**Kick-off: counter-top robot arm with egg gripper**

Snack kitchens, catering schools and food labs keep asking our catalogue desk for a robot that works on a counter beside people. We will build a six-axis collaborative arm, supplied with a gripper for hen's eggs, at 4,000 a year.

It carries 3 kg at 500 mm. Base, shoulder and elbow turn at 180°/s, the three wrists at 360°/s. The tool face returns to within 0.05 mm. The base turns a full turn each way, the elbow at least 140° each way, and the last wrist without end, for stirring. Kitchens run it for two shifts a day. If power fails while it stands still, the tool may sink 20 mm at most.

It is splashed and wiped, so the arm needs IP54. One person carries it: 13 kg at most, with cable and gripper. Our control cabinet gives 48 V and 6 A at most; average draw is 100 W. Stops work through two channels, to ISO 10218-1.

The counter has four M6 threads and two 5 mm dowels on a 110 mm circle. Tools fit ISO 9409-1-50-4-M6 and get 24 V, 0.6 A from an eight-pin M8 socket. The arm must feel 30 N at the tool on top of its payload.

Eggs are size M, about 44 mm across, 57 mm long and 58 g, and stand tip up in a rack. At the drop-off, the station has a fixed blade, 2 mm thick and 6 mm wide, with 60 mm of free travel beside it.

Factory cost should stay below €6,000, gripper included.

We assemble and test in house, and have machining, grinding and a laser. Regular suppliers cover welding, extrusions, castings of all kinds, plastics, rubber, springs, pressings, printed prototypes, circuit boards, coatings and drive components.

# The design

**What 3 kg asks of each joint**

I start with the links, because they set every torque. An upper arm of 243.55 mm and a forearm of 213.2 mm, then 85.35 mm to the last axis, put a tool that points down 542 mm ahead of the shoulder. That covers the 500 mm. The worst lever is longer, because the last two offsets can add up at right angles: 243.55 + 213.2 + √(85.35² + 92.1²) = 582 mm.

With the load's centre at the tool face, 30 N makes 17 N m at the shoulder. The arm's own weight about doubles it, to an estimated 36 N m. The same sum gives 18 N m at the elbow and 5 N m at the wrists.

**Links side by side**

With both links in one plane, the elbow would stop as soon as the tubes met. I set the upper arm 120 mm beside the base axis, bring the forearm back 86 mm and step the wrist out 97 mm. The plain tubes then pass with 86 − 33.5 − 26.5 = 26 mm between them, and the elbow folds nearly 160° each way before the forearm meets the shoulder. The price is a longer side port on wrist 2.

A finger clears that 26 mm gap but a hand doesn't, and the force cell feels only the tool. Each drive board therefore stops its joint and eases it back when the motor current shows that someone is caught. The pinch force is still to be tested to ISO/TS 15066.

**One joint in three sizes**

Planetary gears are cheaper, but 3 arc minutes of play at 582 mm is 0.5 mm, ten times what the brief allows. I take strain wave units with a crossed roller bearing, at 101 to 1, and read an 18-bit ring on the output. One step of that ring is 0.014 mm at full stretch.

One joint size throughout would be simplest to build. A large joint weighs about 2 kg and a small one about 0.85 kg, so three large wrists would add some 16 N m at the shoulder and take it past its rating. So there are two large joints, one medium and three small.

| | Large | Medium | Small |
|---|---|---|---|
| Asked at full stretch, N m | 36 | 18 | 5 |
| Motor × 101 × 70%, N m | 43.8 | 21.9 | 7.1 |
| Mean while turning, N m | 39 | 11 | 6 |
| Peak, N m | 54 | 28 | 9 |

Peaks need 1.2 to 1.3 times the motors' continuous torque, for moments only. Motor speeds are 3,030 rpm, and 6,060 at the wrists. On axis 1 the arm's overturning moment is at least the same 36 N m and puts at least 36 / 0.0303 = 1.2 kN on the roller race, which I must check against the supplier's moment rating.

**Holding still without power**

A friction brake on each motor would hold anywhere, but it is thick and heavy. I use a spring-driven pin that drops between the four arms of a thin steel star, and a solenoid that lifts it. The star is clamped between greased washers and slips before the gear suffers. In a large joint that is 2 × 0.10 × 250 N × 12.6 mm × 101 = 64 N m at the least, against 36 asked.

The pin may have to wait a quarter turn of the motor, or 0.89° of the joint. Shoulder, elbow and wrist 1 together then let the tool face sink 9 + 5 + 2 = 16 mm. The speed gained makes the star slip further: without gear friction by 36 × 0.89° / (64 − 36) = 1.1° at the shoulder, another 12 mm. The same sum, with stars that slip at 31 and 11 N m, adds 7 mm at the elbow and 2 mm at wrist 1.

**Wires that take a full turn**

Outside cables would snag and be hard to wipe, so supply and data run from joint to joint through hollow motor shafts. A thin steel tube, fixed to the output, keeps them off the fast shaft. One thick pair for 6 A would not bear the twist, so four fine pairs share it at 1.5 A each, beside a twisted data pair.

In the first five joints a post in the middle of the board holds them. A full turn spreads over 108 mm in a large joint and 88 mm in a wrist, or about 3,300 and 4,100 degrees a metre. I estimate the limits at 3,950 and 4,400. The last wrist turns without end, so it gets a slip ring.

**Ten seams and six lids**

Ears with axial screws would catch dirt and fingers. Each seam is a spigot in a socket with radial screws, hidden under a flush rubber ring. Ten M4 screws at 3 N m clamp with about 3.75 kN each and carry roughly 10 × 3.75 kN × 0.15 × 39.5 mm = 220 N m. A dowel in a slot lets each seam go together one way only. At turning seams a PTFE ring lies under the rubber and takes the rubbing.

The housings number 24,000 a year, so they are die cast in A380 with 1° of draft, and their seats, bores, necks and threads are machined. The elbow's curved hollow can't be drawn on straight cores, so it is gravity cast in A356 round a sand core. Base and arm tubes are round, and I turn them from 6061. The upper tube, 67 mm outside and 56 inside, sees about 5.5 MPa in bending even at the brake's 83 N m.

Lids are moulded PC-ABS on foam gaskets. A brass sleeve takes each lid screw's force. Output flanges are C45, motor shafts 42CrMo4 hardened at the seal. Gears, motors, bearings, solenoids, encoders, slip ring and force sensor are bought.

**An egg that lets go**

An electric gripper would need a motor, a drive and sensing. The cost aim decides against it, because the arm and the station's blade can do the work. Four moulded fingers, closed by two rubber bands, snap over the egg as the arm pushes down. Their flared lips open by only 0.7°. I estimate 7 N to go in and 6 N to come out, both still to be tested.

To release, the blade enters between two fingers, where there are at least 14 mm, and passes 1 mm above the cage and 4 mm behind the egg's tip. The arm draws back 50 mm. The gripper sits 11 mm off the tool axis.

Behind the tool face lies a 100 N force cell. Payload and the 30 N to be felt leave 40 N for acceleration.

**Building and opening it**

Each joint is finished on the bench: stator bonded in, then shaft and mounting plate lowered together, so that the plate's register keeps the magnets off the stator. Gear, flange, encoders, brake and board follow, and the joint is tested. The arm then grows from the base upward, with leads plugged in at each joint. Lids and rubber rings close it, and the gripper goes on last. For service a lid opens the board, and a rubber ring rolled aside, with the slit PTFE ring under it at turning seams, bares a seam's screws.

**Against the brief**

The model still has the medium elbow joint, which is too weak for continuous cycling.

- Payload at 500 mm: by estimate the torques are enough for holding and for single moves, with the load's centre at the tool face; the roller bearings are still to be checked. Missed for two shifts of continuous cycling: a level forearm with 3 kg asks 18 N m of an elbow rated for a mean of 11, so the controller limits such cycles. Gripper and egg, about 0.4 kg, ask some 9 N m. Before release the elbow must become a third large joint, whose mean of 39 N m covers the 18; the forearm's offset and the added weight on the shoulder then have to be worked out again: 1.15 kg at 244 mm brings it to about 39 N m, all of its mean, so the links must get lighter or its gear stronger.
- Speeds: the gear ratio gives them if the motors reach 3,030 and 6,060 rpm under load, to be tested. Base and shoulder at peak torque and full speed together would need 2 × 170 W / 0.7 = 486 W, more than the cabinet's 288 W, so the controller shares it out.
- Two shifts a day: the life of gears, bearings and slip ring has to be worked out from the load cycle and the suppliers' ratings.
- Repeatability of 0.05 mm: to be tested.
- Travel: elbow met, nearly 160° each way, and well over 140° even where wrist 1 passes over the base joint's lid; last wrist met, endless; the base's full turn depends on the life of the twisted wires, to be tested.
- Sinking: not shown. 16 mm at the tool face by geometry and up to 21 mm from slip at the three joints make 37 mm against 20, less what gear friction saves. The brake star needs more arms, and eight would halve both figures; slip as the pin catches is to be tested.
- IP54: to be tested.
- Mass: 11.6 kg by estimate, with cable and gripper. The large elbow joint adds at most 2 − 0.85 = 1.15 kg, which makes up to 12.75 kg of the 13: to be weighed.
- 6 A: the wires bear it. 100 W average, under 17 W a joint without vents: to be tested.
- Two-channel stop: each board has a second processor that can cut the motor drive and drop the brake; to be assessed, also for the stop that frees a caught hand, whose pinch force is still to be tested.
- Counter and tool patterns: met, with four 6.6 mm holes and two 5 mm dowel holes on 110 mm, and four M6 threads on 50 mm round a 31.5 mm recess, with a 6 mm pin hole.
- Tool supply: a 1 A converter feeds the socket through a 0.75 A electronic fuse; to be tested.
- Force sensing: range met, accuracy to be tested.
- Eggs and blade: 50 mm of the 60 mm travel used, met; grip and breakage to be tested.
- €6,000: not costed; suppliers' prices and our own hours have to be added up before release, with the third large joint included. The passive gripper, three joint sizes with shared pieces, and cast housings serve it.

design.py (build123d, millimetres) builds the pieces and their assembly, and ends with product, the parts list, where each made piece names the folder of its shop programs. Part 1 of 3:

FILE: design.py
"""Six-axis collaborative arm, 3 kg at 500 mm, with a sprung four-finger egg gripper."""
from functools import cache
from math import asin, cos, pi, radians, sin, sqrt, tan, tau

from build123d import *


# ---------------------------------------------------------------- links and pose
SHOULDER_HEIGHT = 151.85
UPPER_ARM = 243.55
FOREARM = 213.2
WRIST_SIDE = 131.05  # axis 1 to axis 5, along the shoulder axis
WRIST_LENGTH = 85.35  # axis 4 to axis 6
TOOL_LENGTH = 92.1  # axis 5 to the tool face
FOREARM_BACK = 86  # from the upper tube's plane to the lower tube's
POSE = (-25, 35, 110, -90, -24, 66)  # axes 1 to 6, from the arm stretched upright
TURN_RANGE, ELBOW_RANGE = 360, 160  # each way; the elbow's drive could turn 360 too, but the folded forearm meets the shoulder
RATIO = 101  # flexspline held, toothed ring as output

# ---------------------------------------------------------------- screws: thread -> sizes
PITCH = {2: 0.4, 2.5: 0.45, 3: 0.5, 4: 0.7, 6: 1}
CLEAR = {2: 2.2, 2.5: 2.7, 3: 3.2, 4: 4.3, 6: 6.6}
CAP_HEAD = {2: (3.8, 2, 1.5), 2.5: (4.5, 2.5, 2), 3: (5.5, 3, 2.5), 4: (7, 4, 3), 6: (10, 6, 5)}  # across, high, key
BUTTON_HEAD = {2.5: (4.7, 1.4, 1.5), 3: (5.7, 1.65, 2), 4: (7.6, 2.2, 2.5)}
FINE_M8 = 0.75  # pitch of the solenoid's nose and the tool socket
POINT = 0.3  # length of a drill's point, in diameters

# ---------------------------------------------------------------- the seam between two modules
BAND_T = 1.5  # depth of the step that the black ring fills
SLIDE_T, SLIDE_COLLAR, SLIDE_SLIT = 0.6, 0.8, 0.8  # PTFE ring under the black ring, its bright edge and its slit
SLIDE_GRIP = 0.2  # the black ring's rib, drawn into the PTFE ring
SEAT_SINK = 0.4  # the socket's seat lies this far behind the shoulder
NECK_SHORT, LEDGE_LAP = 1.2, 0.7  # the neck ends short of the ring's far edge; the housing reaches under it
SEAT_W = 1.5  # width of the seat that a spigot stops on
SEAT_CUTTER = 5.556  # mills the seats of the screw heads in a neck
KEY_L = {3: 8, 4: 10}  # a dowel as thick as the seam's screws stands in each spigot and clocks it in a slot of the neck
KEY_OUT, KEY_PLAY, KEY_ROOM, PORT_KEY = 3.7, 0.02, 0.7, 180  # it stands out; play in the slot; room behind it; a port's slot faces the lid
FIT, GEAR_FIT = 0.04, 0.01  # clearance of a pilot, off the shaft, and of the ground pilots that centre the wave generator
PRESS, LIGHT_PRESS, PIN_PRESS = 0.02, 0.01, 0.03  # interference of cam and output encoder ring, of bearings, and of a dowel in its reamed hole
BOND = 0.02  # play under the motor's encoder ring, which is bonded so that it doesn't pinch the bearing in the shaft's nose
LEAD = 0.4  # lead-in chamfer
STOCK = 0.5  # cast on for machining
DRAFT, SHUT_OFF = 1, 3  # of walls, and of faces where one half of a mould shuts on the other

# ---------------------------------------------------------------- heights inside every module, from the port's axis
STAR_Z, STAR_T, STAR_PLAY = 1.2, 1.21, 0.2
STAR_ROOT, STAR_BLEND = 6, 8  # from the shaft to the root of an arm, and the radius there
CLUTCH_W, THRUST_T = 3, 0.5  # width of the clutch's faces; the thrust washer on each side of the star
DISC_PLAY, DISC_SET, CLIP_PLAY = 0.4, 0.75, 0.1  # the disc spring's play on the shaft; the share of its cone by which it is pressed; the circlip's play in its groove
CLIP_Z = STAR_Z + STAR_T + THRUST_T
PLATE_Z, PLATE_TOP = 6, 13
NIP, RETAINER_T, RETAINER_LAP, RETAINER_RIM, RETAINER_EAR = 0.15, 0.91, 1.2, 2.3, 3.5  # the rear bearing stands out of its seat by the nip, and the retainer clamps it
RETAINER_SCREW = (2.5, 6)
REAR_Z = PLATE_Z - NIP
RING_Z, RING_H, READER_H = 13.5, 3, 4
SHAFT_TOP = RING_Z + RING_H
READER_W, READER_L, READER_SCREWS, READ_GAP = 7, 16, 12, 0.5
STANDOFF, STUD, BOARD_T = 12, 6, 1.6
BOARD_Z = PLATE_TOP + STANDOFF
BOARD_TOP = BOARD_Z + BOARD_T
BOARD_HOLE, BOARD_SLOT, BOARD_GAP = 8, 3.2, 4.5  # central hole; slot by which the board comes off its wires; edge to the outside
READER_NOTCH = (4, 14)
BOSS_THREAD = (6, 8)  # tapped and drilled depth in the bosses
POST_ANGLES, BOSS_ANGLES, SOLENOID_ANGLE, READER_ANGLE = (60, 180, 300), (90, 150, 210, 270), 120, 240
SOLENOID_D, SOLENOID_L, SOLENOID_NOSE, PIN_D, STROKE = 12, 18, 10, 4, 2.5  # the nose guides the pin to 0.6 above the star
SPRING_Z, SPRING_L = PLATE_TOP + 11, 5
WALL, REGISTER_WALL, SLEEVE_WALL, PORT_FLOOR, BOSS_D, RIB_T = 4, 2.5, 3, 2.6, 6, 2.5
WINDOW_W, WINDOW_TOP = 24, 17
DATUM_GAP = 3  # the shaft's way through the floor is bored so much wider, as the datum of both ends
GUARD_WALL, GUARD_PAD, GUARD_SCREW, GUARD_FOOT = 1.5, 2, 4, 0.4  # the wire guard
MAST_T, MAST_W, MAST_Y, MAST_GAP, MAST_TIE = 3, 4.4, 8, 0.4, 35  # its mast rises past the board's flat, and the wires are tied to it over the board
POST_BORE, POST_SHELL, POST_TIE = 5, 0.9, 38  # the tie post in the board's middle: its bore, where its open shell begins, and the height of its tie
SNAP_ROOM, BARB_L = 0.3, 1.5  # under the board, so that the post's barb latches on the thickest one
TIE_W, TIE_LUG = 2.8, 1  # room for a 2.5 mm cable tie, and the lug that keeps it on
SUPPLY_D, PAIR_D, BUNDLE = 3, 1.6, 3.2  # across the supply wires, the RS-485 pair, and both together
LID_WALL, LID_DRAFT, BEAD_OUT, BEAD_H, BEAD_BLEND, WELL_D = 2.2, 2, 1.5, 4.3, 0.4, 6.6
GASKET_T, GASKET_SET, GASKET_W = 3, 2, 3.2  # closed-cell EPDM foam: free, squeezed, wide
LID_FLOOR, SEAL_WASHER, WELL_BLEND = 2.2, 1, 1.2  # the floor of a screw's well, the rubber washer on it, and the well's rounded mouth
LIMITER_BORE, LIMITER_D, LIMITER_L = 3.4, 4.4, 3  # a brass sleeve carries the lid screw's force to the post, and lets the washer be squeezed by a fifth
PANEL_W, PANEL_TOP, PANEL_OUT = 28, 31, 0.5  # the raised panel on the tall side of a wrist's lid


class Module:
    """One size of joint. Its origin is where its axis (z, toward the lid) meets its port's axis (x)."""

    def __init__(self, **sizes):
        vars(self).update(sizes)
        self.given = sizes
        self.r = self.d / 2
        self.step = self.r - BAND_T
        self.seat = -self.band / 2 - SEAT_SINK  # from the middle of a seam
        self.screw_z = self.seat + self.flange / 2
        self.neck_end = self.band / 2 - NECK_SHORT
        self.head_r = self.step - self.sink
        self.key_floor = self.screw_z - self.seam_screw[0] / 2 - KEY_ROOM
        self.face = -self.out + self.seat  # outer face of the output flange
        self.gear_z = self.face + self.flange
        self.skirt = -self.out + self.band / 2 + SLIDE_COLLAR
        self.mouth = -self.out + self.band / 2 - LEDGE_LAP
        self.stack_top = self.stack_z + self.stack
        self.register = self.r - REGISTER_WALL
        self.post_top = BOARD_TOP + self.post
        self.journal = self.steady[1] - GEAR_FIT  # of the wire tube, in its steady bearing
        self.nose = self.rear[1] - 1  # of the motor shaft, in its encoder ring
        self.rear_top = REAR_Z + self.rear[3]
        self.retainer_r = self.star_seat / 2 + 7  # its screws' heads stand clear of the circlip's lugs
        self.disc_rise = self.disc[2] * (1 - DISC_SET)
        self.collar_top = STAR_Z - THRUST_T - self.disc[1] - self.disc_rise
        self.plate_flat = self.pin_r + 1.7  # the wires come up past this flat, outside the brake star
        self.board_flat = self.plate_flat + GUARD_WALL


# rated: the mean torque of a cycle while turning, at most the lesser of the gear's limit (39, 11, 9 N m) and the motor's through 101 to 1 at 70% (43, 21, 7).
# At rest the motor's figure holds. The level forearm with 3 kg asks 18 N m of the elbow, so the controller keeps such cycles within the mean.
# disc, clutch: the disc spring's outside, thickness and cone, and its force in N. Its curve is flat: 0.2 mm of tolerance and wear change the force by 10% at most, and never down.
# The clutch's faces are greased, friction 0.10 to 0.13: the star slips at 64 to 83, 31 to 40 and 11 to 15 N m of the joint.
# That is 1.7 times what weight and payload ask (36, 18, 5) or more, and within the gears' momentary torque. preload: the wave washer's force on the shaft's bearings, in N.
# bearing, rear, steady: name, bore, outside and width at the shaft's gear end, in the mounting plate and round the wire tube.
PILOT_H, TEETH_UP = 2, 2.5  # the flange's pilot in the gear, and where the teeth begin
LARGE = Module(
    name="Large", d=90, out=64, port=56, band=9, rim=30.5, slant=20, top=56, lean=7, edge=8, post_r=36.5,
    spigot=79, flange=9, seam_screw=(4, 8), seam_screws=10, sink=2.3, post=15,
    gear=17, teeth_d=43, teeth_w=7, ring_d=60, gear_d=80, roller=4, gear_seat=-28, floor=-22.5,
    gear_pcd=74, gear_screw=(3, 25), gear_screws=12, gear_start=15, gear_grip=19.5, out_pcd=54, out_screw=(3, 10),
    stator=60, stator_bore=43, rotor_bore=33, stack=12.7, stack_z=-17.7, winding=4, slots=18,
    bearing=(6804, 20, 32, 7), rear=(6704, 20, 27, 4), steady=(6700, 10, 15, 4),
    cam_d=22, land=24, star_seat=22, shaft_bore=14, seal=(32, 4), tube=(11.11, 9.5, 7.8),
    pin_r=28, code_d=30, motor_torque=0.62, disc=(35, 0.55, 1), clutch=250, preload=50, rated=39, peak=54, momentary=110, speed=180,
    gear_grams=(260, 9, 55, 270, 40), motor_grams=(95, 45, 51))
MEDIUM = Module(
    name="Medium", d=76, out=47, port=45, band=7, rim=27, slant=19, top=60, lean=0, edge=11, post_r=30,
    spigot=65, flange=7, seam_screw=(3, 6), seam_screws=8, sink=1.9, post=25,
    gear=14, teeth_d=35.5, teeth_w=6, ring_d=50, gear_d=70, roller=3, gear_seat=-22.5, floor=-17.5,
    gear_pcd=63, gear_screw=(3, 16), gear_screws=9, gear_start=0, gear_grip=11, out_pcd=44, out_screw=(3, 8),
    stator=50, stator_bore=35, rotor_bore=26, stack=10, stack_z=-13.5, winding=3.3, slots=18,
    bearing=(6802, 15, 24, 5), rear=(6802, 15, 24, 5), steady=("MR128", 8, 12, 3.5),
    cam_d=16.5, land=18, star_seat=18, shaft_bore=11, seal=(24, 3), tube=(9.53, 7.5, 6),
    pin_r=23, code_d=25, motor_torque=0.31, disc=(27.5, 0.4, 0.8), clutch=145, preload=35, rated=11, peak=28, momentary=54, speed=180,
    gear_grams=(115, 4, 42, 125, 28), motor_grams=(53, 27, 30))
SMALL = Module(
    name="Small", d=64, out=45.35, port=40, band=7, rim=26, slant=16, top=48, lean=0, edge=9, post_r=24.5,
    spigot=53, flange=7, seam_screw=(3, 6), seam_screws=8, sink=1.9, post=12,
    gear=11, teeth_d=28, teeth_w=5, ring_d=42, gear_d=56, roller=2.5, gear_seat=-22, floor=-17,
    gear_pcd=50.5, gear_screw=(2.5, 16), gear_screws=6, gear_start=30, gear_grip=11.5, out_pcd=36, out_screw=(2.5, 8),
    stator=40, stator_bore=25.5, rotor_bore=17, stack=8, stack_z=-12.6, winding=3.6, slots=12,
    bearing=(6801, 12, 21, 5), rear=(6802, 15, 24, 5), steady=("MR117", 7, 11, 3),
    cam_d=13.5, land=15, star_seat=18, shaft_bore=9, seal=(21, 3), tube=(7.94, 6.5, 5),
    pin_r=19, code_d=22, motor_torque=0.1, disc=(24, 0.25, 0.6), clutch=54, preload=30, rated=6, peak=9, momentary=25, speed=360,
    gear_grams=(70, 2.3, 25, 88, 14), motor_grams=(30, 17, 15))
UPPER_SIDE = LARGE.port + LARGE.out
NECKED = Module(**{**SMALL.given, "port": WRIST_SIDE - UPPER_SIDE + FOREARM_BACK - SMALL.out})  # wrist 2 has a longer port
MODULES = (LARGE, LARGE, MEDIUM, SMALL, SMALL, SMALL)
CAM_FLAT = 0.6  # depth of the flat that drives the wave generator
CIRCLIP = {18: (17, 1.2), 22: (21, 1.2)}  # DIN 471: shaft -> groove diameter, thickness

# ---------------------------------------------------------------- base, tubes, elbow
BASE_D, BASE_FOOT, BASE_PCD, BOLT_SEAT, BOLT_WELL = 128, 14, 110, 18, 11.5
LIP_Z, LIP_OUT, LIP_CUTTER = 23, 11, 14.287  # the feather edge at the foot of each well is cut back
BASE_FLOOR, DOWEL_D, DOWEL_DEPTH, FLOOR_THREAD = 10, 5, 8.5, (6.4, 7.6)
DOWEL_SPOTS = ((0, BASE_PCD / 2), (0, -BASE_PCD / 2))
BASE_SEAM = SHOULDER_HEIGHT - LARGE.out
CABLE_D, CABLE_Z, CABLE_HOLE, BUSH_L = 8, 15.5, 12, 12
CLIP_AT, EARTH_AT, SCREEN_AT, CLIP_FOOT, LUG_T = (-25, -11), (8, 24), (10, -24), 1.6, 0.8  # screws in the base's floor
LEAD_CLIP_R, LEAD_CLIP_REACH, LEAD_CLIP_H, LEAD_CLIP_FOOT = 20, 6, 2.5, 1  # under the flange of axis 1
UPPER_D, LOWER_D, TUBE_RIM = 67, 53, 2
UPPER_BORE, LOWER_BORE, SPIGOT_WALL = 56, 45, 6
ELBOW_REACH = 48  # elbow axis to the lower tube's seam
ELBOW_WALL = 4.5
ELBOW_SEAM = FOREARM_BACK - MEDIUM.out
UPPER_SPAN = UPPER_ARM - LARGE.port - MEDIUM.port  # seam to seam
LOWER_SPAN = FOREARM - ELBOW_REACH - SMALL.port

# ---------------------------------------------------------------- tool flange: ISO 9409-1-50-4-M6
TOOL_D, TOOL_PCD, TOOL_RECESS, TOOL_RECESS_DEPTH, TOOL_PIN = 63, 50, 31.5, 6, 6
TOOL_SPLIT, TOOL_GAP = -81, 1
TOOL_THREAD, SENSOR_BORE, SENSOR_FOAM = (7.5, 9), 10, 1.5
SOCKET_Z, SOCKET_FLAT, SOCKET_FLAT_W, SOCKET_OUT = -64, 29.5, 16, 8  # the flat takes a 10 mm socket spanner
CAP_D, CAP_Z, CAP_L = 10, 2.5, 7  # the socket's protective cap
TOOL_MOUTH = 8  # countersinks of the four threads
PLUG_Z, PLUG_ANGLE, PLUG_DEPTH = -87.5, 8, 6  # set screws plug two accessory threads in the plate's rim
BULKHEAD, SENSOR_Z, SENSOR_D, SENSOR_H, SENSOR_R = -68.5, -72, 48, 10, 19
SENSOR_LEAD, SENSOR_WAY, SENSOR_THREAD = (-11, 16), 6, (6, 7.5)
SENSOR_UP, SENSOR_DOWN = (90, 210, 330), (30, 150, 270)  # screws to the housing and to the plate
SENSOR_PIN, SENSOR_PIN_UP, SENSOR_PIN_DOWN = 3, 240, 300  # a dowel clocks it to each
TOOL_BOARD_R, TOOL_BOARD_FLAT, TOOL_POST, TOOL_POST_R, TOOL_POSTS = 23.5, 11, 5, 19.5, (0, 180, 270)
TOOL_BOARD_Z = BULKHEAD + TOOL_POST
SLIP_D, SLIP_SHAFT, SLIP_FOOT, SLIP_TOP = 6.5, 3.2, RING_Z + 2, BOARD_TOP + 6

# ---------------------------------------------------------------- gripper, from the tool face outward
GRIP_OFFSET, ADAPTER_D, ADAPTER_T, ADAPTER_SEAT, ADAPTER_WELL = 11, 60, 10, 4, 11.5
ADAPTER_NOTCH = 9.525  # the feather edges where each well breaks through the rim are cut back
DIAMOND_SHANK_D, DIAMOND_SHANK_L, DIAMOND_HEAD_L, DIAMOND_LAND, DIAMOND_WAIST = 4, 7, 5.8, 1, 5  # the pin that clocks the adapter
GUARD_W, GUARD_T, GUARD_CORNER, GUARD_HOLE = 64, 4.76, 2, 4.8
CAGE_W, CAGE_H, CAGE_FLOOR, CAGE_STEP, CAGE_SLOT, CAGE_WINDOW, CAGE_SCREWS = 53, 26, 4, 13, 20.6, 38, 12
CAGE_Z = ADAPTER_T + GUARD_T
PIVOT_R, PIVOT_Z, PIVOT_D, PIVOT_L, PIVOT_EYE = 21.5, 9, 4, 32, 4.25
PIVOT_WAY, PIVOT_PUNCH = 4.5, 2  # the wider hole that leads a pin in, and the one behind its stop by which it is driven out
FINGER_W, FINGER_T, FINGER_IN, FINGER_L, FINGER_HUB = 20, 3.5, 1, 65, 8
HEEL_GAP, HEEL_DRAFT, TOE_L, TOE_T, TOE_DRAFT = 0.1, 2, 10.5, 3, 0.5  # heel and toe stop the finger on the cage's floor
FINGER_HEEL = PIVOT_Z - CAGE_FLOOR - HEEL_GAP
FLARE_L, FLARE_ANGLE = 4.5, 22  # the lead-in inside the tip
FINGER_OPEN = 4
ELASTIC_Z, ELASTIC_W, ELASTIC_T = (10, 16), 2, 1.4  # from the pivot
EGG_D, EGG_BLUNT, EGG_TIP, EGG_Z = 44, 25, 32, 56  # its widest place, from the pivot; it is taken tip first, as it stands in the rack

UP, DOWN = (Align.CENTER, Align.CENTER, Align.MIN), (Align.CENTER, Align.CENTER, Align.MAX)
CUT = Mode.SUBTRACT
FLIP = Rot(180, 0, 0)


# ================================================================ shared features
def turned(section):
    """A half section of (radius, height) points, revolved about z."""
    with BuildPart() as body:
        with BuildSketch(Plane.XZ) as half:
            with BuildLine():
                Polyline(*section, close=True)
            make_face()
        revolve(half.sketch, Axis.Z)
    return body.part


def sleeve(outside, inside):
    """A turned piece from its outer and inner line, both running upward."""
    return turned(outside + inside[::-1])


def ring(bore, d, low, high):
    return turned([(bore / 2, low), (d / 2, low), (d / 2, high), (bore / 2, high)])


def drafted(r, low, high, angle=DRAFT):
    """A cone of radius r at low, which widens toward high by its draft."""
    return turned([(0, low), (r, low), (r + abs(high - low) * tan(radians(angle)), high), (0, high)])


def polar(r, angle, z=0):
    return (r * cos(radians(angle)), r * sin(radians(angle)), z)


def spread(count, start=0):
    return [start + 360 * k / count for k in range(count)]


def radial(r, angle, z):
    """A place on a round face, with its z pointing outward."""
    return Rot(0, 0, angle) * Pos(r, 0, z) * Rot(0, 90, 0)


def tapped(d, thread, drilled):
    """A blind tapped hole that goes down from the origin."""
    core = d - PITCH[d]
    return turned([(0, 1), (d / 2, 1), (d / 2, -thread), (core / 2, -thread), (core / 2, -drilled), (0, -drilled - POINT * core)])


def blind_hole(d, depth):
    """A drilled hole that goes up from the origin."""
    return turned([(0, -1), (d / 2, -1), (d / 2, depth), (0, depth + POINT * d)])


def seam_angles(j):
    return spread(j.seam_screws, 180 / j.seam_screws)


def socket_line(j):
    """The inside of a socket, from its seat to the neck's end, about the middle of the seam."""
    r = j.spigot / 2
    return [(r - SEAT_W, j.seat), (r, j.seat), (r, j.neck_end - LEAD), (r + LEAD, j.neck_end)]


def neck_line(j):
    return [(j.step, -j.band / 2), (j.step, j.neck_end - LEAD), (j.step - LEAD, j.neck_end)]


def lifted(line, z, way=1):
    return [(r, z + way * h) for r, h in line][::way]


@cache
def neck_holes(j, key=0):
    """Clearance holes and head seats round a socket's neck, and at the angle key the slot for the spigot's dowel."""
    d = j.seam_screw[0]
    half = (d + KEY_PLAY) / 2
    flank = [(half, j.key_floor), (half, j.neck_end - LEAD), (half + 2 * LEAD, j.neck_end + LEAD)]
    with BuildPart() as holes:
        with Locations(*[radial(j.head_r, a, j.screw_z) for a in seam_angles(j)]):
            Cylinder(CLEAR[d] / 2, 3, align=DOWN)
        with BuildSketch(Plane.XY.offset(-j.band / 2)):
            with PolarLocations(j.head_r + SEAT_CUTTER / 2, j.seam_screws, seam_angles(j)[0]):
                SlotCenterToCenter(2 * d, SEAT_CUTTER, rotation=90)
        extrude(amount=j.band)
        with BuildSketch(Plane.YZ.rotated((0, 0, key)).offset(j.spigot / 2 - 1)):
            Polygon(*flank, *[(-y, z) for y, z in flank[::-1]], align=None)
        extrude(amount=j.r - j.spigot / 2)
    return holes.part


def key_depth(j):
    return KEY_L[j.seam_screw[0]] - KEY_OUT + KEY_ROOM


def key_hole(j):
    """The reamed hole for a spigot's dowel; it goes down from the origin."""
    return FLIP * blind_hole(j.seam_screw[0] - PIN_PRESS, key_depth(j))


@cache
def socket_cuts(j):
    """What is machined off a cast port: the neck's outside, its end and the socket."""
    far = j.neck_end + 2
    return turned([(0, j.seat), *socket_line(j)[1:], *neck_line(j)[::-1], (j.r - 0.3, -j.band / 2), (j.r - 0.3, far), (0, far)])


def cast_neck(j):
    return drafted(j.step + STOCK + 0.2, -j.band / 2, j.neck_end + STOCK, -DRAFT)


# ================================================================ joint housing
def rim_plane(j, up=0):
    slant = radians(j.slant)
    return Plane((0, 0, j.rim + up / cos(slant)), (cos(slant), 0, sin(slant)), (-sin(slant), 0, cos(slant)))


def port_seam(j):
    return Pos(j.port, 0, 0) * Rot(0, 90, 0)


@cache
def housing_skin(j):
    """Barrel and port of one diameter, and the lofted blend that runs tangent from one into the other."""
    shoulder = j.port - j.band / 2
    flare = min(shoulder - j.r - 0.5, 6)
    wrap, fullness = radians(84), 0.93

    def rail(around, t):
        c, s = cos(around), sin(around)
        turn = wrap * asin(fullness * c) / asin(fullness)
        lip = Vector(j.r + flare, j.r * c, j.r * s)
        knee = Vector((j.r - lip.Y * sin(turn)) / cos(turn), lip.Y, lip.Z)
        foot = Vector(j.r * cos(turn), j.r * sin(turn), (j.r + flare) * s)
        weights = ((1 - t) ** 2, 2 * (1 + c * c) * t * (1 - t), t * t)
        return (lip * weights[0] + knee * weights[1] + foot * weights[2]) / sum(weights)

    sections = [Wire([Edge.make_spline([rail(k * tau / 72 + pi / 2, i / 10) for k in range(72)], periodic=True, parameters=list(range(73)))]) for i in range(11)]
    blend = Shell.make_loft(sections).faces()[0]
    lip, foot = blend.edges().filter_by(lambda e: e.is_closed).sort_by(SortBy.LENGTH)
    barrel = Solid.make_cylinder(j.r, j.d - j.skirt, Plane((0, 0, j.skirt), (-1, 0, 0), (0, 0, 1)))
    wall = barrel.faces().filter_by(GeomType.CYLINDER)[0].make_holes([Wire([foot])])
    stub = Solid.extrude(Face(Wire([lip])), (shoulder - j.r - flare, 0, 0))
    tee = Solid(Shell([wall, blend, *barrel.faces().filter_by(GeomType.PLANE), *stub.faces().sort_by(Axis.X)[1:]])).fix()
    with BuildPart() as skin:
        add(tee)
        split(bisect_by=rim_plane(j), keep=Keep.BOTTOM)
        add(port_seam(j) * cast_neck(j))
        add(drafted(j.step + STOCK, j.skirt, j.mouth - STOCK, -DRAFT))
    return skin.part


@cache
def motor_room(j):
    """The hollow under the lid, with the stator's sleeve and four bosses standing in it"""
    with BuildPart() as room:
        add(drafted(j.r - WALL, j.floor, j.d))
        fillet(room.edges().sort_by(Axis.Z)[0], 1)
        add(drafted(j.stator / 2 + SLEEVE_WALL, j.stack_top, j.floor - 1), mode=CUT)
        with BuildSketch(Plane.XY.offset(PLATE_Z + STOCK)) as bosses:
            with Locations(*[Rot(0, 0, a) * Pos(j.r, 0) for a in BOSS_ANGLES]):
                SlotOverall(j.d - j.stator - SLEEVE_WALL, BOSS_D)
        extrude(bosses.sketch, j.floor - PLATE_Z - 2, taper=-0.7 * DRAFT, mode=CUT)
        add(drafted(j.stator / 2 - STOCK, j.stack_z + STOCK, j.stack_top + 1))
        add(drafted(j.stator / 2 - 1.2, j.floor, j.stack_top))
        add(drafted(j.stator / 2 - 1, j.stack_top - 1 - LEAD, j.stack_top, 45))
    return room.part


@cache
def gear_room(j):
    """The cored hollow for the gear unit, and the shaft's way through the floor"""
    with BuildPart() as room:
        add(drafted(j.gear_d / 2 - STOCK - 0.4, j.gear_seat - STOCK, j.mouth - 30))
        add(drafted(j.land / 2 + 1, j.floor, j.gear_seat - 2, 2 * DRAFT))
    return room.part


@cache
def port_room(j):
    """The ribbed pocket in the port, and the window that takes the wires into the barrel"""
    floor, r = 0.45 * j.r, j.spigot / 2 - STOCK - 0.3
    along = Rot(0, 90, 0)
    with BuildPart() as room:
        add(along * drafted(r, j.port, floor, -DRAFT))
        add(drafted(max(j.r - WALL + PORT_FLOOR, j.gear_d / 2 + 2), -j.r, j.r, 0), mode=CUT)
        with BuildSketch(Plane.YZ.offset(j.r + 1)) as ribs:
            with PolarLocations(r, 6):
                Rectangle(2 * r - WINDOW_W + 1, RIB_T)
        extrude(ribs.sketch, floor - j.r - 2, taper=-2 * DRAFT, mode=CUT)
        with BuildSketch(Plane.YZ.offset(j.r + 2)) as window:
            with Locations((0, (WINDOW_TOP + j.stack_top - 2) / 2)):
                RectangleRounded(WINDOW_W, WINDOW_TOP - j.stack_top + 2, 5)
        extrude(window.sketch, -10, taper=2 * DRAFT)
        add(along * drafted(j.spigot / 2 - STOCK, j.port + j.seat + STOCK, j.port + 30))
    return room.part


@cache
def housing_casting(j):
    with BuildPart() as casting:
        add(housing_skin(j))
        for room in (motor_room(j), gear_room(j), port_room(j)):
            add(room, mode=CUT)
    return casting.part


def gear_screw_spots(j, z=0):
    return [polar(j.gear_pcd / 2, a, z) for a in spread(j.gear_screws, j.gear_start)]


def post_spots(j, z=0):
    return [polar(j.post_r, a, z) for a in POST_ANGLES]


def boss_spots(j, z=0):
    return [polar(j.post_r, a, z) for a in BOSS_ANGLES]


def make_housing(j):
    gear, seal, stator = j.gear_d / 2, j.seal[0] / 2, j.stator / 2
    with BuildPart() as housing:
        add(housing_casting(j))
        add(turned([(0, j.mouth - 2), (j.r - 0.3, j.mouth - 2), (j.r - 0.3, j.skirt), (j.step, j.skirt), (j.step, j.mouth), (gear + LEAD, j.mouth), (gear, j.mouth + LEAD),
                    (gear, j.gear_seat), (seal + LEAD, j.gear_seat), (seal, j.gear_seat + LEAD), (seal, j.gear_seat + j.seal[1]), (0, j.gear_seat + j.seal[1])]), mode=CUT)
        add(drafted((j.land + DATUM_GAP) / 2, j.gear_seat, j.floor + 1, 0), mode=CUT)
        add(drafted(stator, j.stack_z, j.stack_top, 0), mode=CUT)
        add(drafted(j.register, PLATE_Z, j.d, 0), mode=CUT)
        with Locations(*gear_screw_spots(j, j.gear_seat)):
            Cylinder(j.gear_screw[0] / 2, j.floor - j.gear_seat + 1.5, align=UP, mode=CUT)
        with Locations(*boss_spots(j, PLATE_Z)):
            add(tapped(3, *BOSS_THREAD), mode=CUT)
        add(port_seam(j) * socket_cuts(j), mode=CUT)
        add(port_seam(j) * neck_holes(j, PORT_KEY), mode=CUT)
    return housing.part


# ================================================================ lid, gasket, seam rings
def dome(j, wall):
    """The lid's crowned drum, or with a wall the room inside it."""
    crown = 3 * j.d
    with BuildPart() as drum:
        add(drafted(j.r + 0.5 - wall, 0, 2 * j.top, -LID_DRAFT))
        with Locations(Pos(0, 0, j.top) * Rot(0, -j.lean, 0) * Pos(0, 0, -crown) * Rot(90, 0, -90)):
            Sphere(crown - wall, mode=Mode.INTERSECT)
        fillet(drum.edges().filter_by(lambda e: e.bounding_box().min.Z > j.rim / 2), j.edge - wall)
    return drum.part


def lid_panel(j):
    with BuildPart() as panel:
        with BuildSketch():
            with Locations((-j.r, 0)):
                Rectangle(j.r, PANEL_W)
        extrude(amount=PANEL_TOP, taper=LID_DRAFT)
        add(drafted(j.r + 0.5 + PANEL_OUT, 0, j.top, -LID_DRAFT), mode=Mode.INTERSECT)
    return panel.part


@cache
def lid_skin(j):
    with BuildPart() as skin:
        add(drafted(j.r + BEAD_OUT + 0.5, 0, 2 * j.top, -DRAFT))
        split(bisect_by=rim_plane(j, BEAD_H), keep=Keep.BOTTOM)
        fillet(skin.faces().sort_by(Axis.Z)[-1].edges(), BEAD_OUT - 0.2)
        add(dome(j, 0))
        fillet(skin.edges(Select.NEW), BEAD_BLEND)
        if j is SMALL:
            add(lid_panel(j))
        split(bisect_by=rim_plane(j), keep=Keep.TOP)
        with Locations(*post_spots(j)):
            add(drafted(WELL_D / 2, j.post_top + LID_FLOOR, 2 * j.top), mode=CUT)
        fillet(skin.edges(Select.NEW).filter_by(GeomType.BSPLINE), WELL_BLEND)
    return skin.part


@cache
def lid_room(j):
    """The inside, with a rebate for the gasket and three bosses that sit over the posts"""
    with BuildPart() as rebate:
        add(drafted(j.r + 0.2, 0, j.top, 0))
        split(bisect_by=rim_plane(j, GASKET_SET), keep=Keep.BOTTOM)
    with BuildPart() as room:
        add(dome(j, LID_WALL))
        with BuildSketch(Plane.XY.offset(j.post_top - 1)) as bosses:
            with PolarLocations(j.post_r + 4, 3, POST_ANGLES[0]):
                SlotCenterToCenter(8, WELL_D + 3)
        extrude(bosses.sketch, 25, taper=-DRAFT, mode=CUT)
        add(rebate.part)
        with Locations(*post_spots(j)):
            add(drafted(WELL_D / 2, j.post_top, j.post_top - 1.2, 10))
            add(drafted((LIMITER_D - FIT) / 2, j.post_top + LID_FLOOR, j.post_top - 0.5, 0))
    return room.part


def make_lid(j):
    with BuildPart() as lid:
        add(lid_skin(j))
        add(lid_room(j), mode=CUT)
    return lid.part


def make_lid_gasket(j):
    long = j.r / cos(radians(j.slant)) - 0.3
    with BuildPart() as gasket:
        with BuildSketch():
            Ellipse(long, j.r)
            Ellipse(long - GASKET_W, j.r - GASKET_W, mode=CUT)
        extrude(amount=GASKET_T)
    return gasket.part


def band_section(j, inner):
    """With a lip at each edge, drawn free: the groove squeezes it by a tenth."""
    half, free, r = j.band / 2, j.band / 2 / 0.9, j.r + 0.1
    upper = [(r, half - 0.3), (r - 0.3, half), (inner + 0.55, half), (inner + 0.3, free), (inner, free)]
    return lifted(upper, 0, -1) + upper


def make_flat_ring(j):
    """Seals a turning seam; a rib in its bore squeezes the slide ring's slit shut."""
    *section, (bore, top) = band_section(j, j.step + SLIDE_T)
    return turned([*section, (bore - SLIDE_GRIP, top), (bore - SLIDE_GRIP, top - 1.4), (bore, top - 1.7)])


def make_seam_band(j):
    """Seals a fixed seam."""
    return turned(band_section(j, j.step))


def slide_ring_lines(j):
    half, bore = j.band / 2, j.step + SLIDE_SLIT / tau
    return [(j.step + SLIDE_T, 0.3 - half), (j.step + SLIDE_T, half), (j.r, half), (j.r, half + SLIDE_COLLAR)], [(bore, 0.3 - half), (bore, half + SLIDE_COLLAR)]


def make_slide_ring(j):
    """Slit, so that it opens over the housing once the seam's screws are in."""
    with BuildPart() as slide:
        add(sleeve(*slide_ring_lines(j)))
        with Locations((j.r, 0)):
            Box(4 * BAND_T, SLIDE_SLIT, 2 * j.band, mode=CUT)
    return slide.part


# ================================================================ strain wave unit, hat type
BRIM, CUP_WALL, RUN = 2.4, 0.5, 0.3


def race(j):
    """Radius and height of the crossed rollers' path, and the half width of its groove."""
    return j.ring_d / 2 + RUN, j.gear_seat - (j.gear_grip + BRIM) / 2, j.roller / sqrt(2) + 0.15


def make_gear_outer_ring(j):
    r, z, v = race(j)
    low, high, out = j.gear_seat - j.gear_grip, j.gear_seat - BRIM, (j.gear_d - GEAR_FIT) / 2
    with BuildPart() as outer:
        add(turned([(r + RUN, low), (out, low), (out, high), (r + RUN, high), (r + RUN, z + v - RUN), (r + v, z), (r + RUN, z - v + RUN)]))
        with Locations(*gear_screw_spots(j, high)):
            Hole(CLEAR[j.gear_screw[0]] / 2)
    return outer.part


def make_crossed_rollers(j):
    r, z, _ = race(j)
    with BuildPart() as rollers:
        add(ring(2 * r - RUN, 2 * r + RUN, z - 0.4, z + 0.4))
        with Locations(*[Rot(0, 0, a) * Pos(r, 0, z) * Rot(0, 45 if k % 2 else -45, 0) for k, a in enumerate(spread(24, 7.5))]):
            Cylinder(j.roller / 2, j.roller - 0.2)
    return rollers.part


def make_flexspline(j):
    cup, low, top, out = j.teeth_d / 2, j.gear_z + TEETH_UP, j.gear_seat, (j.gear_d - GEAR_FIT) / 2
    boss = j.ring_d / 2 + 2 * RUN
    with BuildPart() as hat:
        add(turned([(cup - CUP_WALL, low), (cup, low), (cup, top - 1), (boss, top - 1), (boss, top - BRIM), (out, top - BRIM), (out, top - LEAD), (out - LEAD, top),
                    (boss, top), (boss, top - 1 + CUP_WALL), (cup - CUP_WALL, top - 1 + CUP_WALL)]))
        with Locations(*gear_screw_spots(j, top)):
            Hole(CLEAR[j.gear_screw[0]] / 2)
    return hat.part


def out_screw_spots(j, z=0):
    return [polar(j.out_pcd / 2, a, z) for a in spread(j.seam_screws)]


def make_toothed_ring(j):
    """Rigid spline and inner race in one."""
    r, z, v = race(j)
    low, high, teeth, pilot = j.gear_z, j.gear_seat - BRIM, j.teeth_d / 2 + RUN, j.teeth_d / 2 + 1
    with BuildPart() as spline:
        add(turned([(pilot, low), (r - RUN, low), (r - RUN, z - v + RUN), (r - v, z), (r - RUN, z + v - RUN), (r - RUN, high), (pilot, high),
                    (pilot, low + TEETH_UP + j.teeth_w), (teeth, low + TEETH_UP + j.teeth_w), (teeth, low + TEETH_UP), (pilot, low + TEETH_UP)]))
        with Locations(*out_screw_spots(j, low)):
            Cylinder(j.out_screw[0] / 2, 6, align=UP, mode=CUT)
    return spline.part


def make_wave_generator(j):
    """The oval cam in its thin ball bearing."""
    major = j.teeth_d / 2 - CUP_WALL - 0.05
    with BuildPart() as cam:
        with BuildSketch(Plane.XY.offset(j.gear_z + TEETH_UP)):
            Ellipse(major, major - 0.02 * j.teeth_d)
            Circle(j.cam_d / 2, mode=CUT)
            with Locations((j.cam_d / 2 - CAM_FLAT, 0)):
                Rectangle(1, j.cam_d / 2, align=(Align.MIN, Align.CENTER))
        extrude(amount=j.teeth_w)
        chamfer(cam.faces().sort_by(Axis.Z)[-1].inner_wires()[0].edges(), LEAD)
        for z in (j.gear_z + TEETH_UP, j.gear_z + TEETH_UP + j.teeth_w):
            add(ring(0.76 * j.teeth_d, 0.86 * j.teeth_d, z - 1, z + 1), mode=CUT)
    return cam.part


# ================================================================ output flange, wire tube, motor shaft
PRELOAD_H, BUSH_WALL = 1, 0.35
LEAD_CLIP = Pos(-LEAD_CLIP_R, 0, LARGE.face) * FLIP * Rot(0, 0, 90)


def flange_lines(j):
    _, _, outer, width = j.bearing
    r, pilot, top, hole = (j.spigot - FIT) / 2, j.teeth_d / 2 + 1 - GEAR_FIT / 2, j.gear_z + PILOT_H, j.tube[1] / 2
    floor = top - width - PRELOAD_H
    return ([(r - 0.6, j.face), (r, j.face + 0.6), (r, j.gear_z - LEAD), (r - LEAD, j.gear_z), (pilot, j.gear_z), (pilot, top - LEAD), (pilot - LEAD, top)],
            [(hole, j.face), (hole, floor), (outer / 2, floor), (outer / 2, top - LEAD), (outer / 2 + LEAD, top)])


def head_sink(d):
    """Diameter and depth of a cap screw's counterbore."""
    return CAP_HEAD[d][0] + 0.5, CAP_HEAD[d][1] + 0.2


def flange_thread(j):
    """Tapped and drilled depth of the radial holes."""
    return j.seam_screw[1] - 0.6, j.seam_screw[1] + 0.6


def make_output_flange(j):
    d = j.out_screw[0]
    with BuildPart() as flange:
        add(sleeve(*flange_lines(j)))
        with Locations(*[Pos(p) * Rot(180, 0, 0) for p in out_screw_spots(j, j.face)]):
            CounterBoreHole(CLEAR[d] / 2, head_sink(d)[0] / 2, head_sink(d)[1])
        with Locations(*[radial(j.spigot / 2, a, j.screw_z - j.out) for a in seam_angles(j)]):
            add(tapped(j.seam_screw[0], *flange_thread(j)), mode=CUT)
        add(radial(j.spigot / 2, 0, j.screw_z - j.out) * key_hole(j), mode=CUT)
        if j is LARGE:
            add(LEAD_CLIP * tapped(3, *BOSS_THREAD), mode=CUT)
    return flange.part


def wire_tube_lines(j):
    d, end, bore = (size / 2 for size in j.tube)
    floor, top, seat, journal, code = flange_lines(j)[1][1][1], RING_Z + READER_H, end - FIT / 2, j.journal / 2, end + PRESS / 2
    foot = SHAFT_TOP - j.steady[3] - 2
    return ([(seat - 0.3, j.face), (seat, j.face + 0.3), (seat, floor), (d, floor), (d, foot), (journal, foot), (journal, SHAFT_TOP + 0.3), (journal - 0.12, top),
             (code, top), (code, top + RING_H - 0.5), (code - 0.2, top + RING_H)],
            [(bore, j.face), (bore, top + RING_H)])


def make_wire_tube(j):
    """Turns with the output, carries its encoder ring and keeps the wires off the motor shaft, in whose end a ball bearing centres it."""
    return sleeve(*wire_tube_lines(j))


def make_tube_grommet(j):
    bore = j.tube[2] / 2
    return turned([(bore + 0.5, -1.2), (bore + 2.5, -1.2), (bore + 2.5, 0), (bore + 0.02, 0), (bore + 0.02, 4), (bore - BUSH_WALL, 4), (bore - BUSH_WALL, 0)])


def shaft_lines(j):
    seat, rear, code = (j.bearing[1] + LIGHT_PRESS) / 2, (j.rear[1] + LIGHT_PRESS) / 2, (j.nose - BOND) / 2
    cam, land, hub, star, steady = (j.cam_d + PRESS) / 2, j.land / 2, (j.rotor_bore - FIT) / 2, j.star_seat / 2, (j.steady[2] - LIGHT_PRESS) / 2
    groove, clip = CIRCLIP[j.star_seat]
    low, cam_top, top, bore = j.gear_z + PILOT_H - j.bearing[3], j.gear_z + TEETH_UP + j.teeth_w, SHAFT_TOP, j.shaft_bore / 2
    collar, clip_foot, clip_top, neck = max(j.rotor_bore / 2 + 2, j.disc[0] / 2 + 0.5), CLIP_Z - CLIP_PLAY, CLIP_Z + clip, j.rear_top - 0.2
    return ([(seat - LEAD, low), (seat, low + LEAD), (seat, j.gear_z + PILOT_H), (cam - 0.2, j.gear_z + PILOT_H), (cam, j.gear_z + PILOT_H + LEAD), (cam, cam_top),
             (land - 0.3, cam_top), (land, cam_top + 1), (land, j.stack_z), (hub - LEAD, j.stack_z), (hub, j.stack_z + LEAD), (hub, j.stack_top), (collar, j.stack_top),
             (collar, j.collar_top), (star, j.collar_top), (star, clip_foot), (groove / 2, clip_foot), (groove / 2, clip_top), (star, clip_top), (star, REAR_Z),
             (rear, REAR_Z), (rear, neck - LEAD), (rear - 0.15, neck), (code, neck), (code, top - 0.3), (code - 0.2, top)],
            [(bore, low), (bore, top - j.steady[3]), (steady, top - j.steady[3]), (steady, top - 0.3), (steady + 0.2, top)])


def make_motor_shaft(j):
    with BuildPart() as shaft:
        add(sleeve(*shaft_lines(j)))
        with Locations((j.cam_d / 2 - CAM_FLAT, 0, j.gear_z + TEETH_UP + j.teeth_w)):
            Box(2, j.cam_d, j.teeth_w + 1, align=(Align.MIN, Align.CENTER, Align.MAX), mode=CUT)
    return shaft.part


def make_bearing_inner(size):
    _, bore, outer, width = size
    return ring(bore, bore + 0.32 * (outer - bore), 0, width)


def make_bearing_outer(size):
    _, bore, outer, width = size
    with BuildPart() as race_ring:
        add(ring(bore + 0.38 * (outer - bore), outer, 0, width))
        chamfer(race_ring.edges().filter_by(GeomType.CIRCLE).group_by(SortBy.RADIUS)[-1], 0.3 if bore > 10 else 0.1)
    return race_ring.part


def make_preload_spring(j):
    return ring(j.bearing[2] - 4.5, j.bearing[2] - 0.8, 0, PRELOAD_H)


def make_shaft_seal(j):
    lip, out, h = j.land / 2, j.seal[0] / 2 + 0.02, j.seal[1]
    return turned([(lip, 0.6), (lip + 0.9, 0.3), (lip + 1.4, h - 0.8), (out - 0.8, h - 0.8), (out - 0.8, 0), (out, 0), (out, h - 0.3), (out - 0.3, h), (lip + 0.6, h)])


# ================================================================ frameless motor
def make_stator(j):
    with BuildPart() as stack:
        add(ring(j.stator_bore, j.stator - FIT, j.stack_z, j.stack_top))
        with Locations((0, 0, j.stack_z)):
            with PolarLocations(j.stator_bore / 2, j.slots):
                Box(2.4, 1.2, j.stack, align=UP, mode=CUT)
        for low in (j.stack_z - j.winding, j.stack_top):
            add(ring(j.stator_bore + 3, j.stator - 3.2, low, low + j.winding))
        ends = stack.edges().group_by(Axis.Z)
        fillet(ends[0] + ends[-1], 1.5)
    return stack.part


def make_rotor(j):
    d = j.stator_bore - 1
    with BuildPart() as rotor:
        add(ring(j.rotor_bore, d, j.stack_z, j.stack_top))
        with Locations((0, 0, j.stack_z)):
            with PolarLocations(d / 2, j.slots + 2):  # gaps between the magnets
                Box(3, 0.8, j.stack, align=UP, mode=CUT)
    return rotor.part


# ================================================================ mounting plate and pin brake
def plate_lines(j):
    """The bearing's seat is H6, with no press: the retainer holds the outer ring against the shoulder, hot or cold."""
    r, seat = j.register - FIT / 4, j.rear[2] / 2
    return ([(r - LEAD, PLATE_Z), (r, PLATE_Z + LEAD), (r, PLATE_TOP)],
            [(seat + LEAD, PLATE_Z), (seat, PLATE_Z + LEAD), (seat, j.rear_top), (seat - 1.5, j.rear_top), (seat - 1.5, PLATE_TOP)])


def retainer_spots(j, z=0):
    return [polar(j.retainer_r, a, z) for a in POST_ANGLES]


def retainer_outline(j):
    """Corners of the retainer, each with its radius; one flat passes the solenoid's nose."""
    corner = j.rear[2] + 2 * RETAINER_RIM
    return [(*polar(corner, a)[:2], corner - j.retainer_r - RETAINER_EAR) for a in POST_ANGLES]


def make_bearing_retainer(j):
    """Springs on the rear bearing's outer ring; elbow and wrists share one size."""
    corners = retainer_outline(j)
    with BuildPart() as retainer:
        with BuildSketch() as outline:
            Polygon(*[c[:2] for c in corners], align=None)
            fillet(outline.vertices(), corners[0][2])
            Circle(j.rear[2] / 2 - RETAINER_LAP, mode=CUT)
            with Locations(*retainer_spots(j)):
                Circle(CLEAR[RETAINER_SCREW[0]] / 2, mode=CUT)
        extrude(amount=RETAINER_T)
    return retainer.part


def reader_place(j, level=0):
    return Rot(0, 0, READER_ANGLE) * Pos(j.code_d / 2 + READ_GAP, 0, PLATE_TOP + level * READER_H)


def reader_screw_spots(j, level=0):
    return [tuple((reader_place(j, level) * Pos(READER_W / 2, side * READER_SCREWS / 2)).position) for side in (-1, 1)]


def guard_spot(j):
    return (j.plate_flat - GUARD_SCREW, 0, PLATE_TOP)


MAST_X = GUARD_SCREW + GUARD_WALL + MAST_GAP + MAST_T / 2
MAST_HEAD = Pos(MAST_X + MAST_T / 2, MAST_Y, MAST_TIE + TIE_W / 2 - PLATE_TOP)


def mast_rib():
    """The face of the rib under the mast's lug. The mould parts on its leaning edges."""
    high = MAST_HEAD.position.Z
    with BuildSketch(Plane(MAST_HEAD.position, (0, 1, 0), (1, 0, 0))) as rib:
        Trapezoid(GUARD_WALL + 2 * high * tan(radians(SHUT_OFF)), high, 90 - SHUT_OFF, align=(Align.CENTER, Align.MAX))
    return rib.sketch


def make_wire_guard():
    """Hangs over the plate's flat between the wires and the brake star. Its mast stands beside the plugs' way up; its origin is under its screw."""
    wall, lug = GUARD_SCREW + GUARD_WALL / 2, MAST_HEAD.position.Z
    with BuildPart() as guard:
        with BuildSketch():
            with Locations((GUARD_WALL / 2, 0)):
                RectangleRounded(2 * GUARD_SCREW + GUARD_WALL, WINDOW_W, 0.7)
            with Locations((MAST_X - MAST_T / 2, MAST_Y)):
                Rectangle(MAST_T, MAST_W + MAST_GAP)
        extrude(amount=GUARD_PAD)
        with BuildSketch():
            with Locations((wall, 0)):
                RectangleRounded(GUARD_WALL, WINDOW_W, 0.7)
        extrude(amount=GUARD_FOOT - PLATE_TOP, taper=DRAFT)
        with BuildSketch():
            with Locations((MAST_X, MAST_Y)):
                RectangleRounded(MAST_T, MAST_W, 1)
        extrude(amount=lug + 1.5 * TIE_LUG, taper=DRAFT)
        with BuildSketch(Plane.XY.offset(GUARD_PAD)):  # a rib at the mast's foot
            with Locations((MAST_X, MAST_Y)):
                Rectangle(MAST_X, GUARD_WALL, align=(Align.MAX, Align.CENTER))
        extrude(amount=MAST_W, taper=DRAFT)
        extrude(mast_rib(), -TIE_LUG)
        with Locations(MAST_HEAD):  # a lug on the rib keeps the tie on
            Box(2 * TIE_LUG, GUARD_WALL, 1.5 * TIE_LUG, align=UP)
        Hole(CLEAR[3] / 2 + 0.1)
    return guard.part


def make_mounting_plate(j):
    with BuildPart() as plate:
        add(sleeve(*plate_lines(j)))
        split(bisect_by=Plane.YZ.offset(j.plate_flat), keep=Keep.BOTTOM)
        with Locations(*boss_spots(j, PLATE_TOP)):
            Hole(CLEAR[3] / 2)
        with Locations(*post_spots(j, PLATE_TOP), guard_spot(j)):
            Hole(3 / 2)
        with Locations(*reader_screw_spots(j)):
            Hole(2 / 2)
        with Locations(*retainer_spots(j, PLATE_TOP)):
            Hole(RETAINER_SCREW[0] / 2)
        with Locations(polar(j.pin_r, SOLENOID_ANGLE, PLATE_TOP)):
            Hole(8 / 2)
    return plate.part


def star_outline(j):
    """Corners of the brake star, each with its radius: a light ring with four arms, so that it strikes the pin with little energy. The arms blend into it without a notch."""
    root, tip = j.star_seat / 2 + STAR_ROOT, j.pin_r + 1
    quarter = [(root, -3, STAR_BLEND), (tip, -1.5, 0.8), (tip, 1.5, 0.8), (root, 3, STAR_BLEND)]
    return [(*tuple(Vector(x, y).rotate(Axis.Z, a))[:2], r) for a in spread(4, SOLENOID_ANGLE + 45) for x, y, r in quarter]


def make_brake_star(j):
    corners = star_outline(j)
    with BuildPart() as star:
        with BuildSketch() as outline:
            Polygon(*[c[:2] for c in corners], align=None)
            for x, y, r in corners:
                fillet(outline.vertices().sort_by_distance((x, y, 0))[0], r)
            Circle((j.star_seat + STAR_PLAY) / 2, mode=CUT)
        extrude(amount=STAR_T)
    return star.part


def make_disc_spring(j):
    """Sets the star's slip torque; drawn at its working height, with its outer edge on the shaft's collar."""
    bore, r, t = (j.star_seat + DISC_PLAY) / 2, j.disc[0] / 2, j.disc[1]
    return turned([(r, 0), (r, t), (bore, j.disc_rise + t), (bore, j.disc_rise)])


def make_thrust_washer(j):
    """Its greased bronze face bears on the star, its dry steel back on the disc spring or the circlip."""
    return ring(j.star_seat + STAR_PLAY, j.star_seat + 2 * CLUTCH_W, 0, THRUST_T)


def make_circlip(j):
    groove, thickness = CIRCLIP[j.star_seat]
    with BuildPart() as clip:
        with BuildSketch():
            with Locations((-0.4, 0)):
                Circle(groove / 2 + 2)
            with Locations((groove / 2 + 1.7, 2.2), (groove / 2 + 1.7, -2.2)):
                Circle(1.8)
                Circle(0.8, mode=CUT)
            Circle(groove / 2, mode=CUT)
            Rectangle(groove, 1.2, align=(Align.MIN, Align.CENTER), mode=CUT)
        extrude(amount=thickness)
    return clip.part

def make_solenoid():
    """A tubular pull solenoid; its origin is the face that seats on the plate."""
    r, pin, top = SOLENOID_D / 2, PIN_D / 2 + 0.05, SPRING_Z - PLATE_TOP
    with BuildPart() as body:
        add(turned([(pin, -SOLENOID_NOSE), (3.6, -SOLENOID_NOSE), (4, LEAD - SOLENOID_NOSE), (4, 0), (r, 0), (r, SOLENOID_L - 0.5), (r - 0.5, SOLENOID_L), (0, SOLENOID_L),
                    (0, top + SPRING_L), (1.7, top + SPRING_L), (1.7, top), (pin + 0.6, top), (pin + 0.6, 1), (pin, 1)]))
        with Locations((r + 0.5, 0, SOLENOID_L), (-r - 0.5, 0, SOLENOID_L)):  # spanner flats
            Box(2, SOLENOID_D, 4, align=DOWN, mode=CUT)
    return body.part


def make_brake_pin():
    """The solenoid's plunger, drawn pulled in: the brake is off while the arm has power."""
    r, tip = PIN_D / 2, STAR_Z + STAR_T + 0.7 - PLATE_TOP
    return turned([(0, tip), (r - LEAD, tip), (r, tip + LEAD), (r, 1 + STROKE), (r + 0.5, 1 + STROKE), (r + 0.5, SPRING_Z - PLATE_TOP), (0, SPRING_Z - PLATE_TOP)])


def make_pin_spring():
    return ring(2.4, 3, 0, SPRING_L)


# ================================================================ encoders, drive board, slip ring
def code_ring(j, bore, z):
    """The magnetic track on its steel hub; two M2 threads take a puller, so that the joint comes apart."""
    with BuildPart() as code:
        add(ring(bore, j.code_d, z, z + RING_H))
        with Locations((0, 0, z + RING_H)):
            with PolarLocations((bore + j.code_d) / 4, 2):
                Hole(2 / 2)
    return code.part


def make_motor_code_ring(j):
    """The hub's neck seats on the rear bearing's inner ring, and keeps it against the shaft's shoulder."""
    with BuildPart() as code:
        add(code_ring(j, j.nose, RING_Z))
        add(ring(j.nose, j.rear[1] + 1.5, j.rear_top, RING_Z))
    return code.part


def make_output_code_ring(j):
    return code_ring(j, j.tube[1], RING_Z + READER_H)


def make_reader():
    with BuildPart() as head:
        with BuildSketch():
            RectangleRounded(READER_W, READER_L, 1, align=(Align.MIN, Align.CENTER))
            with Locations((READER_W / 2, READER_SCREWS / 2), (READER_W / 2, -READER_SCREWS / 2)):
                Circle(CLEAR[2] / 2, mode=CUT)
        extrude(amount=READER_H)
    return head.part


def make_drive_board(j):
    r = j.r - BOARD_GAP
    with BuildPart() as board:
        with BuildSketch() as outline:
            Circle(r)
            with Locations((j.board_flat, 0)):
                Rectangle(j.r, j.d, align=(Align.MIN, Align.CENTER), mode=CUT)
            with Locations(Rot(0, 0, SOLENOID_ANGLE) * Pos(j.pin_r + 10, 0)):
                SlotCenterToCenter(20, SOLENOID_D + 1.5, mode=CUT)
            with Locations(Rot(0, 0, READER_ANGLE) * Pos(r, 0)):
                RectangleRounded(2 * READER_NOTCH[0], READER_NOTCH[1], 1.5, mode=CUT)
            Circle(BOARD_HOLE / 2, mode=CUT)
            Rectangle(j.pin_r, BOARD_SLOT, SOLENOID_ANGLE, (Align.MIN, Align.CENTER), mode=CUT)
            with Locations(*post_spots(j)):
                Circle(CLEAR[3] / 2, mode=CUT)
        extrude(outline.sketch, BOARD_T)
    return board.part


def post_bore():
    return [(POST_BORE / 2 + 0.2, -SNAP_ROOM - BARB_L), (POST_BORE / 2, POST_TIE - BOARD_Z + TIE_W / 2 + TIE_LUG)]


def post_opening():
    """What is left out of the tie post's top, so that the tie bears on the wires."""
    with BuildPart() as opening:
        with Locations((POST_SHELL, 0, POST_TIE - BOARD_Z - TIE_W / 2 - TIE_LUG)):
            Box(BOARD_HOLE, 2 * BOARD_HOLE, 3 * TIE_W, align=(Align.MAX, Align.CENTER, Align.MIN))
    return opening.part


def make_tie_post():
    """Snaps into the board's middle, keyed in its slot. The wires turn freely in it up to the open shell under the lid, where a tie holds them."""
    bore, neck, tie = POST_BORE / 2, BOARD_HOLE / 2 - 0.05, POST_TIE - BOARD_Z
    low, high = tie - TIE_W / 2, tie + TIE_W / 2
    barb = lifted([(neck - 0.3, -BARB_L), (neck + LEAD, -0.3), (neck + LEAD, 0), (neck, 0)], -SNAP_ROOM)
    with BuildPart() as post:
        add(sleeve([*barb, (neck, BOARD_T), (neck + 0.8, BOARD_T), (neck + 0.8, BOARD_T + 1),
                    (neck + 0.2, BOARD_T + 1.6), (neck + 0.2, low), (neck - 0.3, low), (neck - 0.3, high), (neck + 0.2, high), (neck + 0.2, high + TIE_LUG)], post_bore()))
        with Locations((neck + 0.2, 0)):
            Box(2, BOARD_SLOT - 0.2, BOARD_T + 1, align=UP)
        add(post_opening(), mode=CUT)
        Box(BOARD_HOLE, bore, 2 * tie, align=(Align.MAX, Align.CENTER, Align.CENTER), mode=CUT)  # the slit lets the barb give
    return post.part


def make_slip_ring_grommet():
    """Grips the slip ring's body in the board."""
    bore, hole, rim = (SLIP_D - 0.3) / 2, BOARD_HOLE / 2, BOARD_HOLE / 2 + 0.8
    return turned([(bore + 0.6, -1), (rim - 0.4, -1), (rim, 0), (hole, 0), (hole, BOARD_T), (rim, BOARD_T), (rim - 0.4, BOARD_T + 1), (bore + 0.6, BOARD_T + 1), (bore, BOARD_T), (bore, 0)])


def make_slip_ring_body():
    r, bore = SLIP_D / 2, SLIP_SHAFT / 2 + 0.05
    return turned([(bore, BOARD_Z - 3), (r - LEAD, BOARD_Z - 3), (r, BOARD_Z - 3 + LEAD), (r, SLIP_TOP), (0, SLIP_TOP), (0, SLIP_TOP - 1), (bore, SLIP_TOP - 1)])


def make_slip_ring_rotor():
    return drafted(SLIP_SHAFT / 2, SLIP_FOOT, SLIP_TOP - 1.3, 0)


def make_slip_ring_sleeve():
    """Turns the slip ring's rotor with the wire tube, and gives where the two are out of line."""
    return ring(SLIP_SHAFT - 0.2, SMALL.tube[2] + 0.2, SLIP_FOOT, RING_Z + READER_H + RING_H)


# ================================================================ base, tubes and elbow
def base_lines():
    r, shoulder = BASE_D / 2, BASE_SEAM - LARGE.band / 2
    inside = lifted(socket_line(LARGE), BASE_SEAM)
    return ([(r - 0.5, 0), (r, 0.5), (r, BASE_FOOT - 2), (r - 0.6, BASE_FOOT + 2), (LARGE.r + 0.4, shoulder - 4), (LARGE.r, shoulder - 1.5), (LARGE.r, shoulder), *lifted(neck_line(LARGE), BASE_SEAM)],
            [(0, 0), (0, BASE_FLOOR), (inside[0][0], BASE_FLOOR), *inside])


def bolt_spots(z=0, out=0):
    return [polar(BASE_PCD / 2 + out, a, z) for a in spread(4, 45)]


def make_base():
    with BuildPart() as base:
        add(sleeve(*base_lines()))
        with Locations(*bolt_spots(BOLT_SEAT)):
            Hole(CLEAR[6] / 2)
            Cylinder(BOLT_WELL / 2, BASE_SEAM, align=UP, mode=CUT)
        with Locations(*bolt_spots(LIP_Z, LIP_OUT)):
            Cylinder(LIP_CUTTER / 2, BASE_SEAM, align=UP, mode=CUT)
        with Locations(*DOWEL_SPOTS):
            add(blind_hole(DOWEL_D, DOWEL_DEPTH), mode=CUT)
        with Locations(radial(BASE_D / 2, 180, CABLE_Z)):
            Cylinder(CABLE_D / 2 + 1, BASE_D / 2 - 30, align=DOWN, mode=CUT)
            add(FLIP * blind_hole(CABLE_HOLE, BUSH_L), mode=CUT)
        with Locations(*[(*spot, BASE_FLOOR) for spot in (CLIP_AT, EARTH_AT, SCREEN_AT)]):
            add(tapped(4, *FLOOR_THREAD), mode=CUT)
        add(Pos(0, 0, BASE_SEAM) * neck_holes(LARGE), mode=CUT)
    return base.part


def make_cable_bush():
    bore, r = CABLE_D / 2 - 0.2, CABLE_HOLE / 2 + 0.2
    return turned([(bore, -BUSH_L), (r - 0.6, -BUSH_L), (r, 1 - BUSH_L), (r, 0), (bore + 1, 3), (bore, 3)])


def p_clip(cable, screw, reach, high, foot):
    """A lined P-clip; its origin is under its screw"""
    with BuildPart() as clip:
        with BuildSketch(Plane.YZ):
            with Locations((-screw - 1, 0)):
                Rectangle(reach + screw + 1, foot, align=(Align.MIN, Align.MIN))
            with Locations((reach, high)):
                Circle(high - 0.1)
                Circle(cable / 2 - 0.1, mode=CUT)
        extrude(amount=1.5 * screw, both=True)
        Hole(CLEAR[screw] / 2)
    return clip.part


def make_cable_clip():
    return p_clip(CABLE_D, 4, -CLIP_AT[1], CABLE_Z - BASE_FLOOR, CLIP_FOOT)


def make_lead_clip():
    """Takes the twist of axis 1 off the plugs in the base."""
    return p_clip(BUNDLE, 3, LEAD_CLIP_REACH, LEAD_CLIP_H, LEAD_CLIP_FOOT)


def tube_end(j, d):
    """Spigot, ledge, rim and flare at one end of a tube of diameter d, about the middle of the seam."""
    r, half, rise = (j.spigot - FIT) / 2, j.band / 2, j.r - d / 2
    rim = half + TUBE_RIM
    return [(r - 0.6, j.seat), (r, j.seat + 0.6), (r, j.neck_end + 0.2), (j.step, j.neck_end + 0.2), (j.step, half), (j.r, half), (j.r, rim),
            (d / 2 + 0.25 * rise, rim + 0.7 * rise), (d / 2 + 0.07 * rise, rim + rise), (d / 2, rim + 1.4 * rise)]
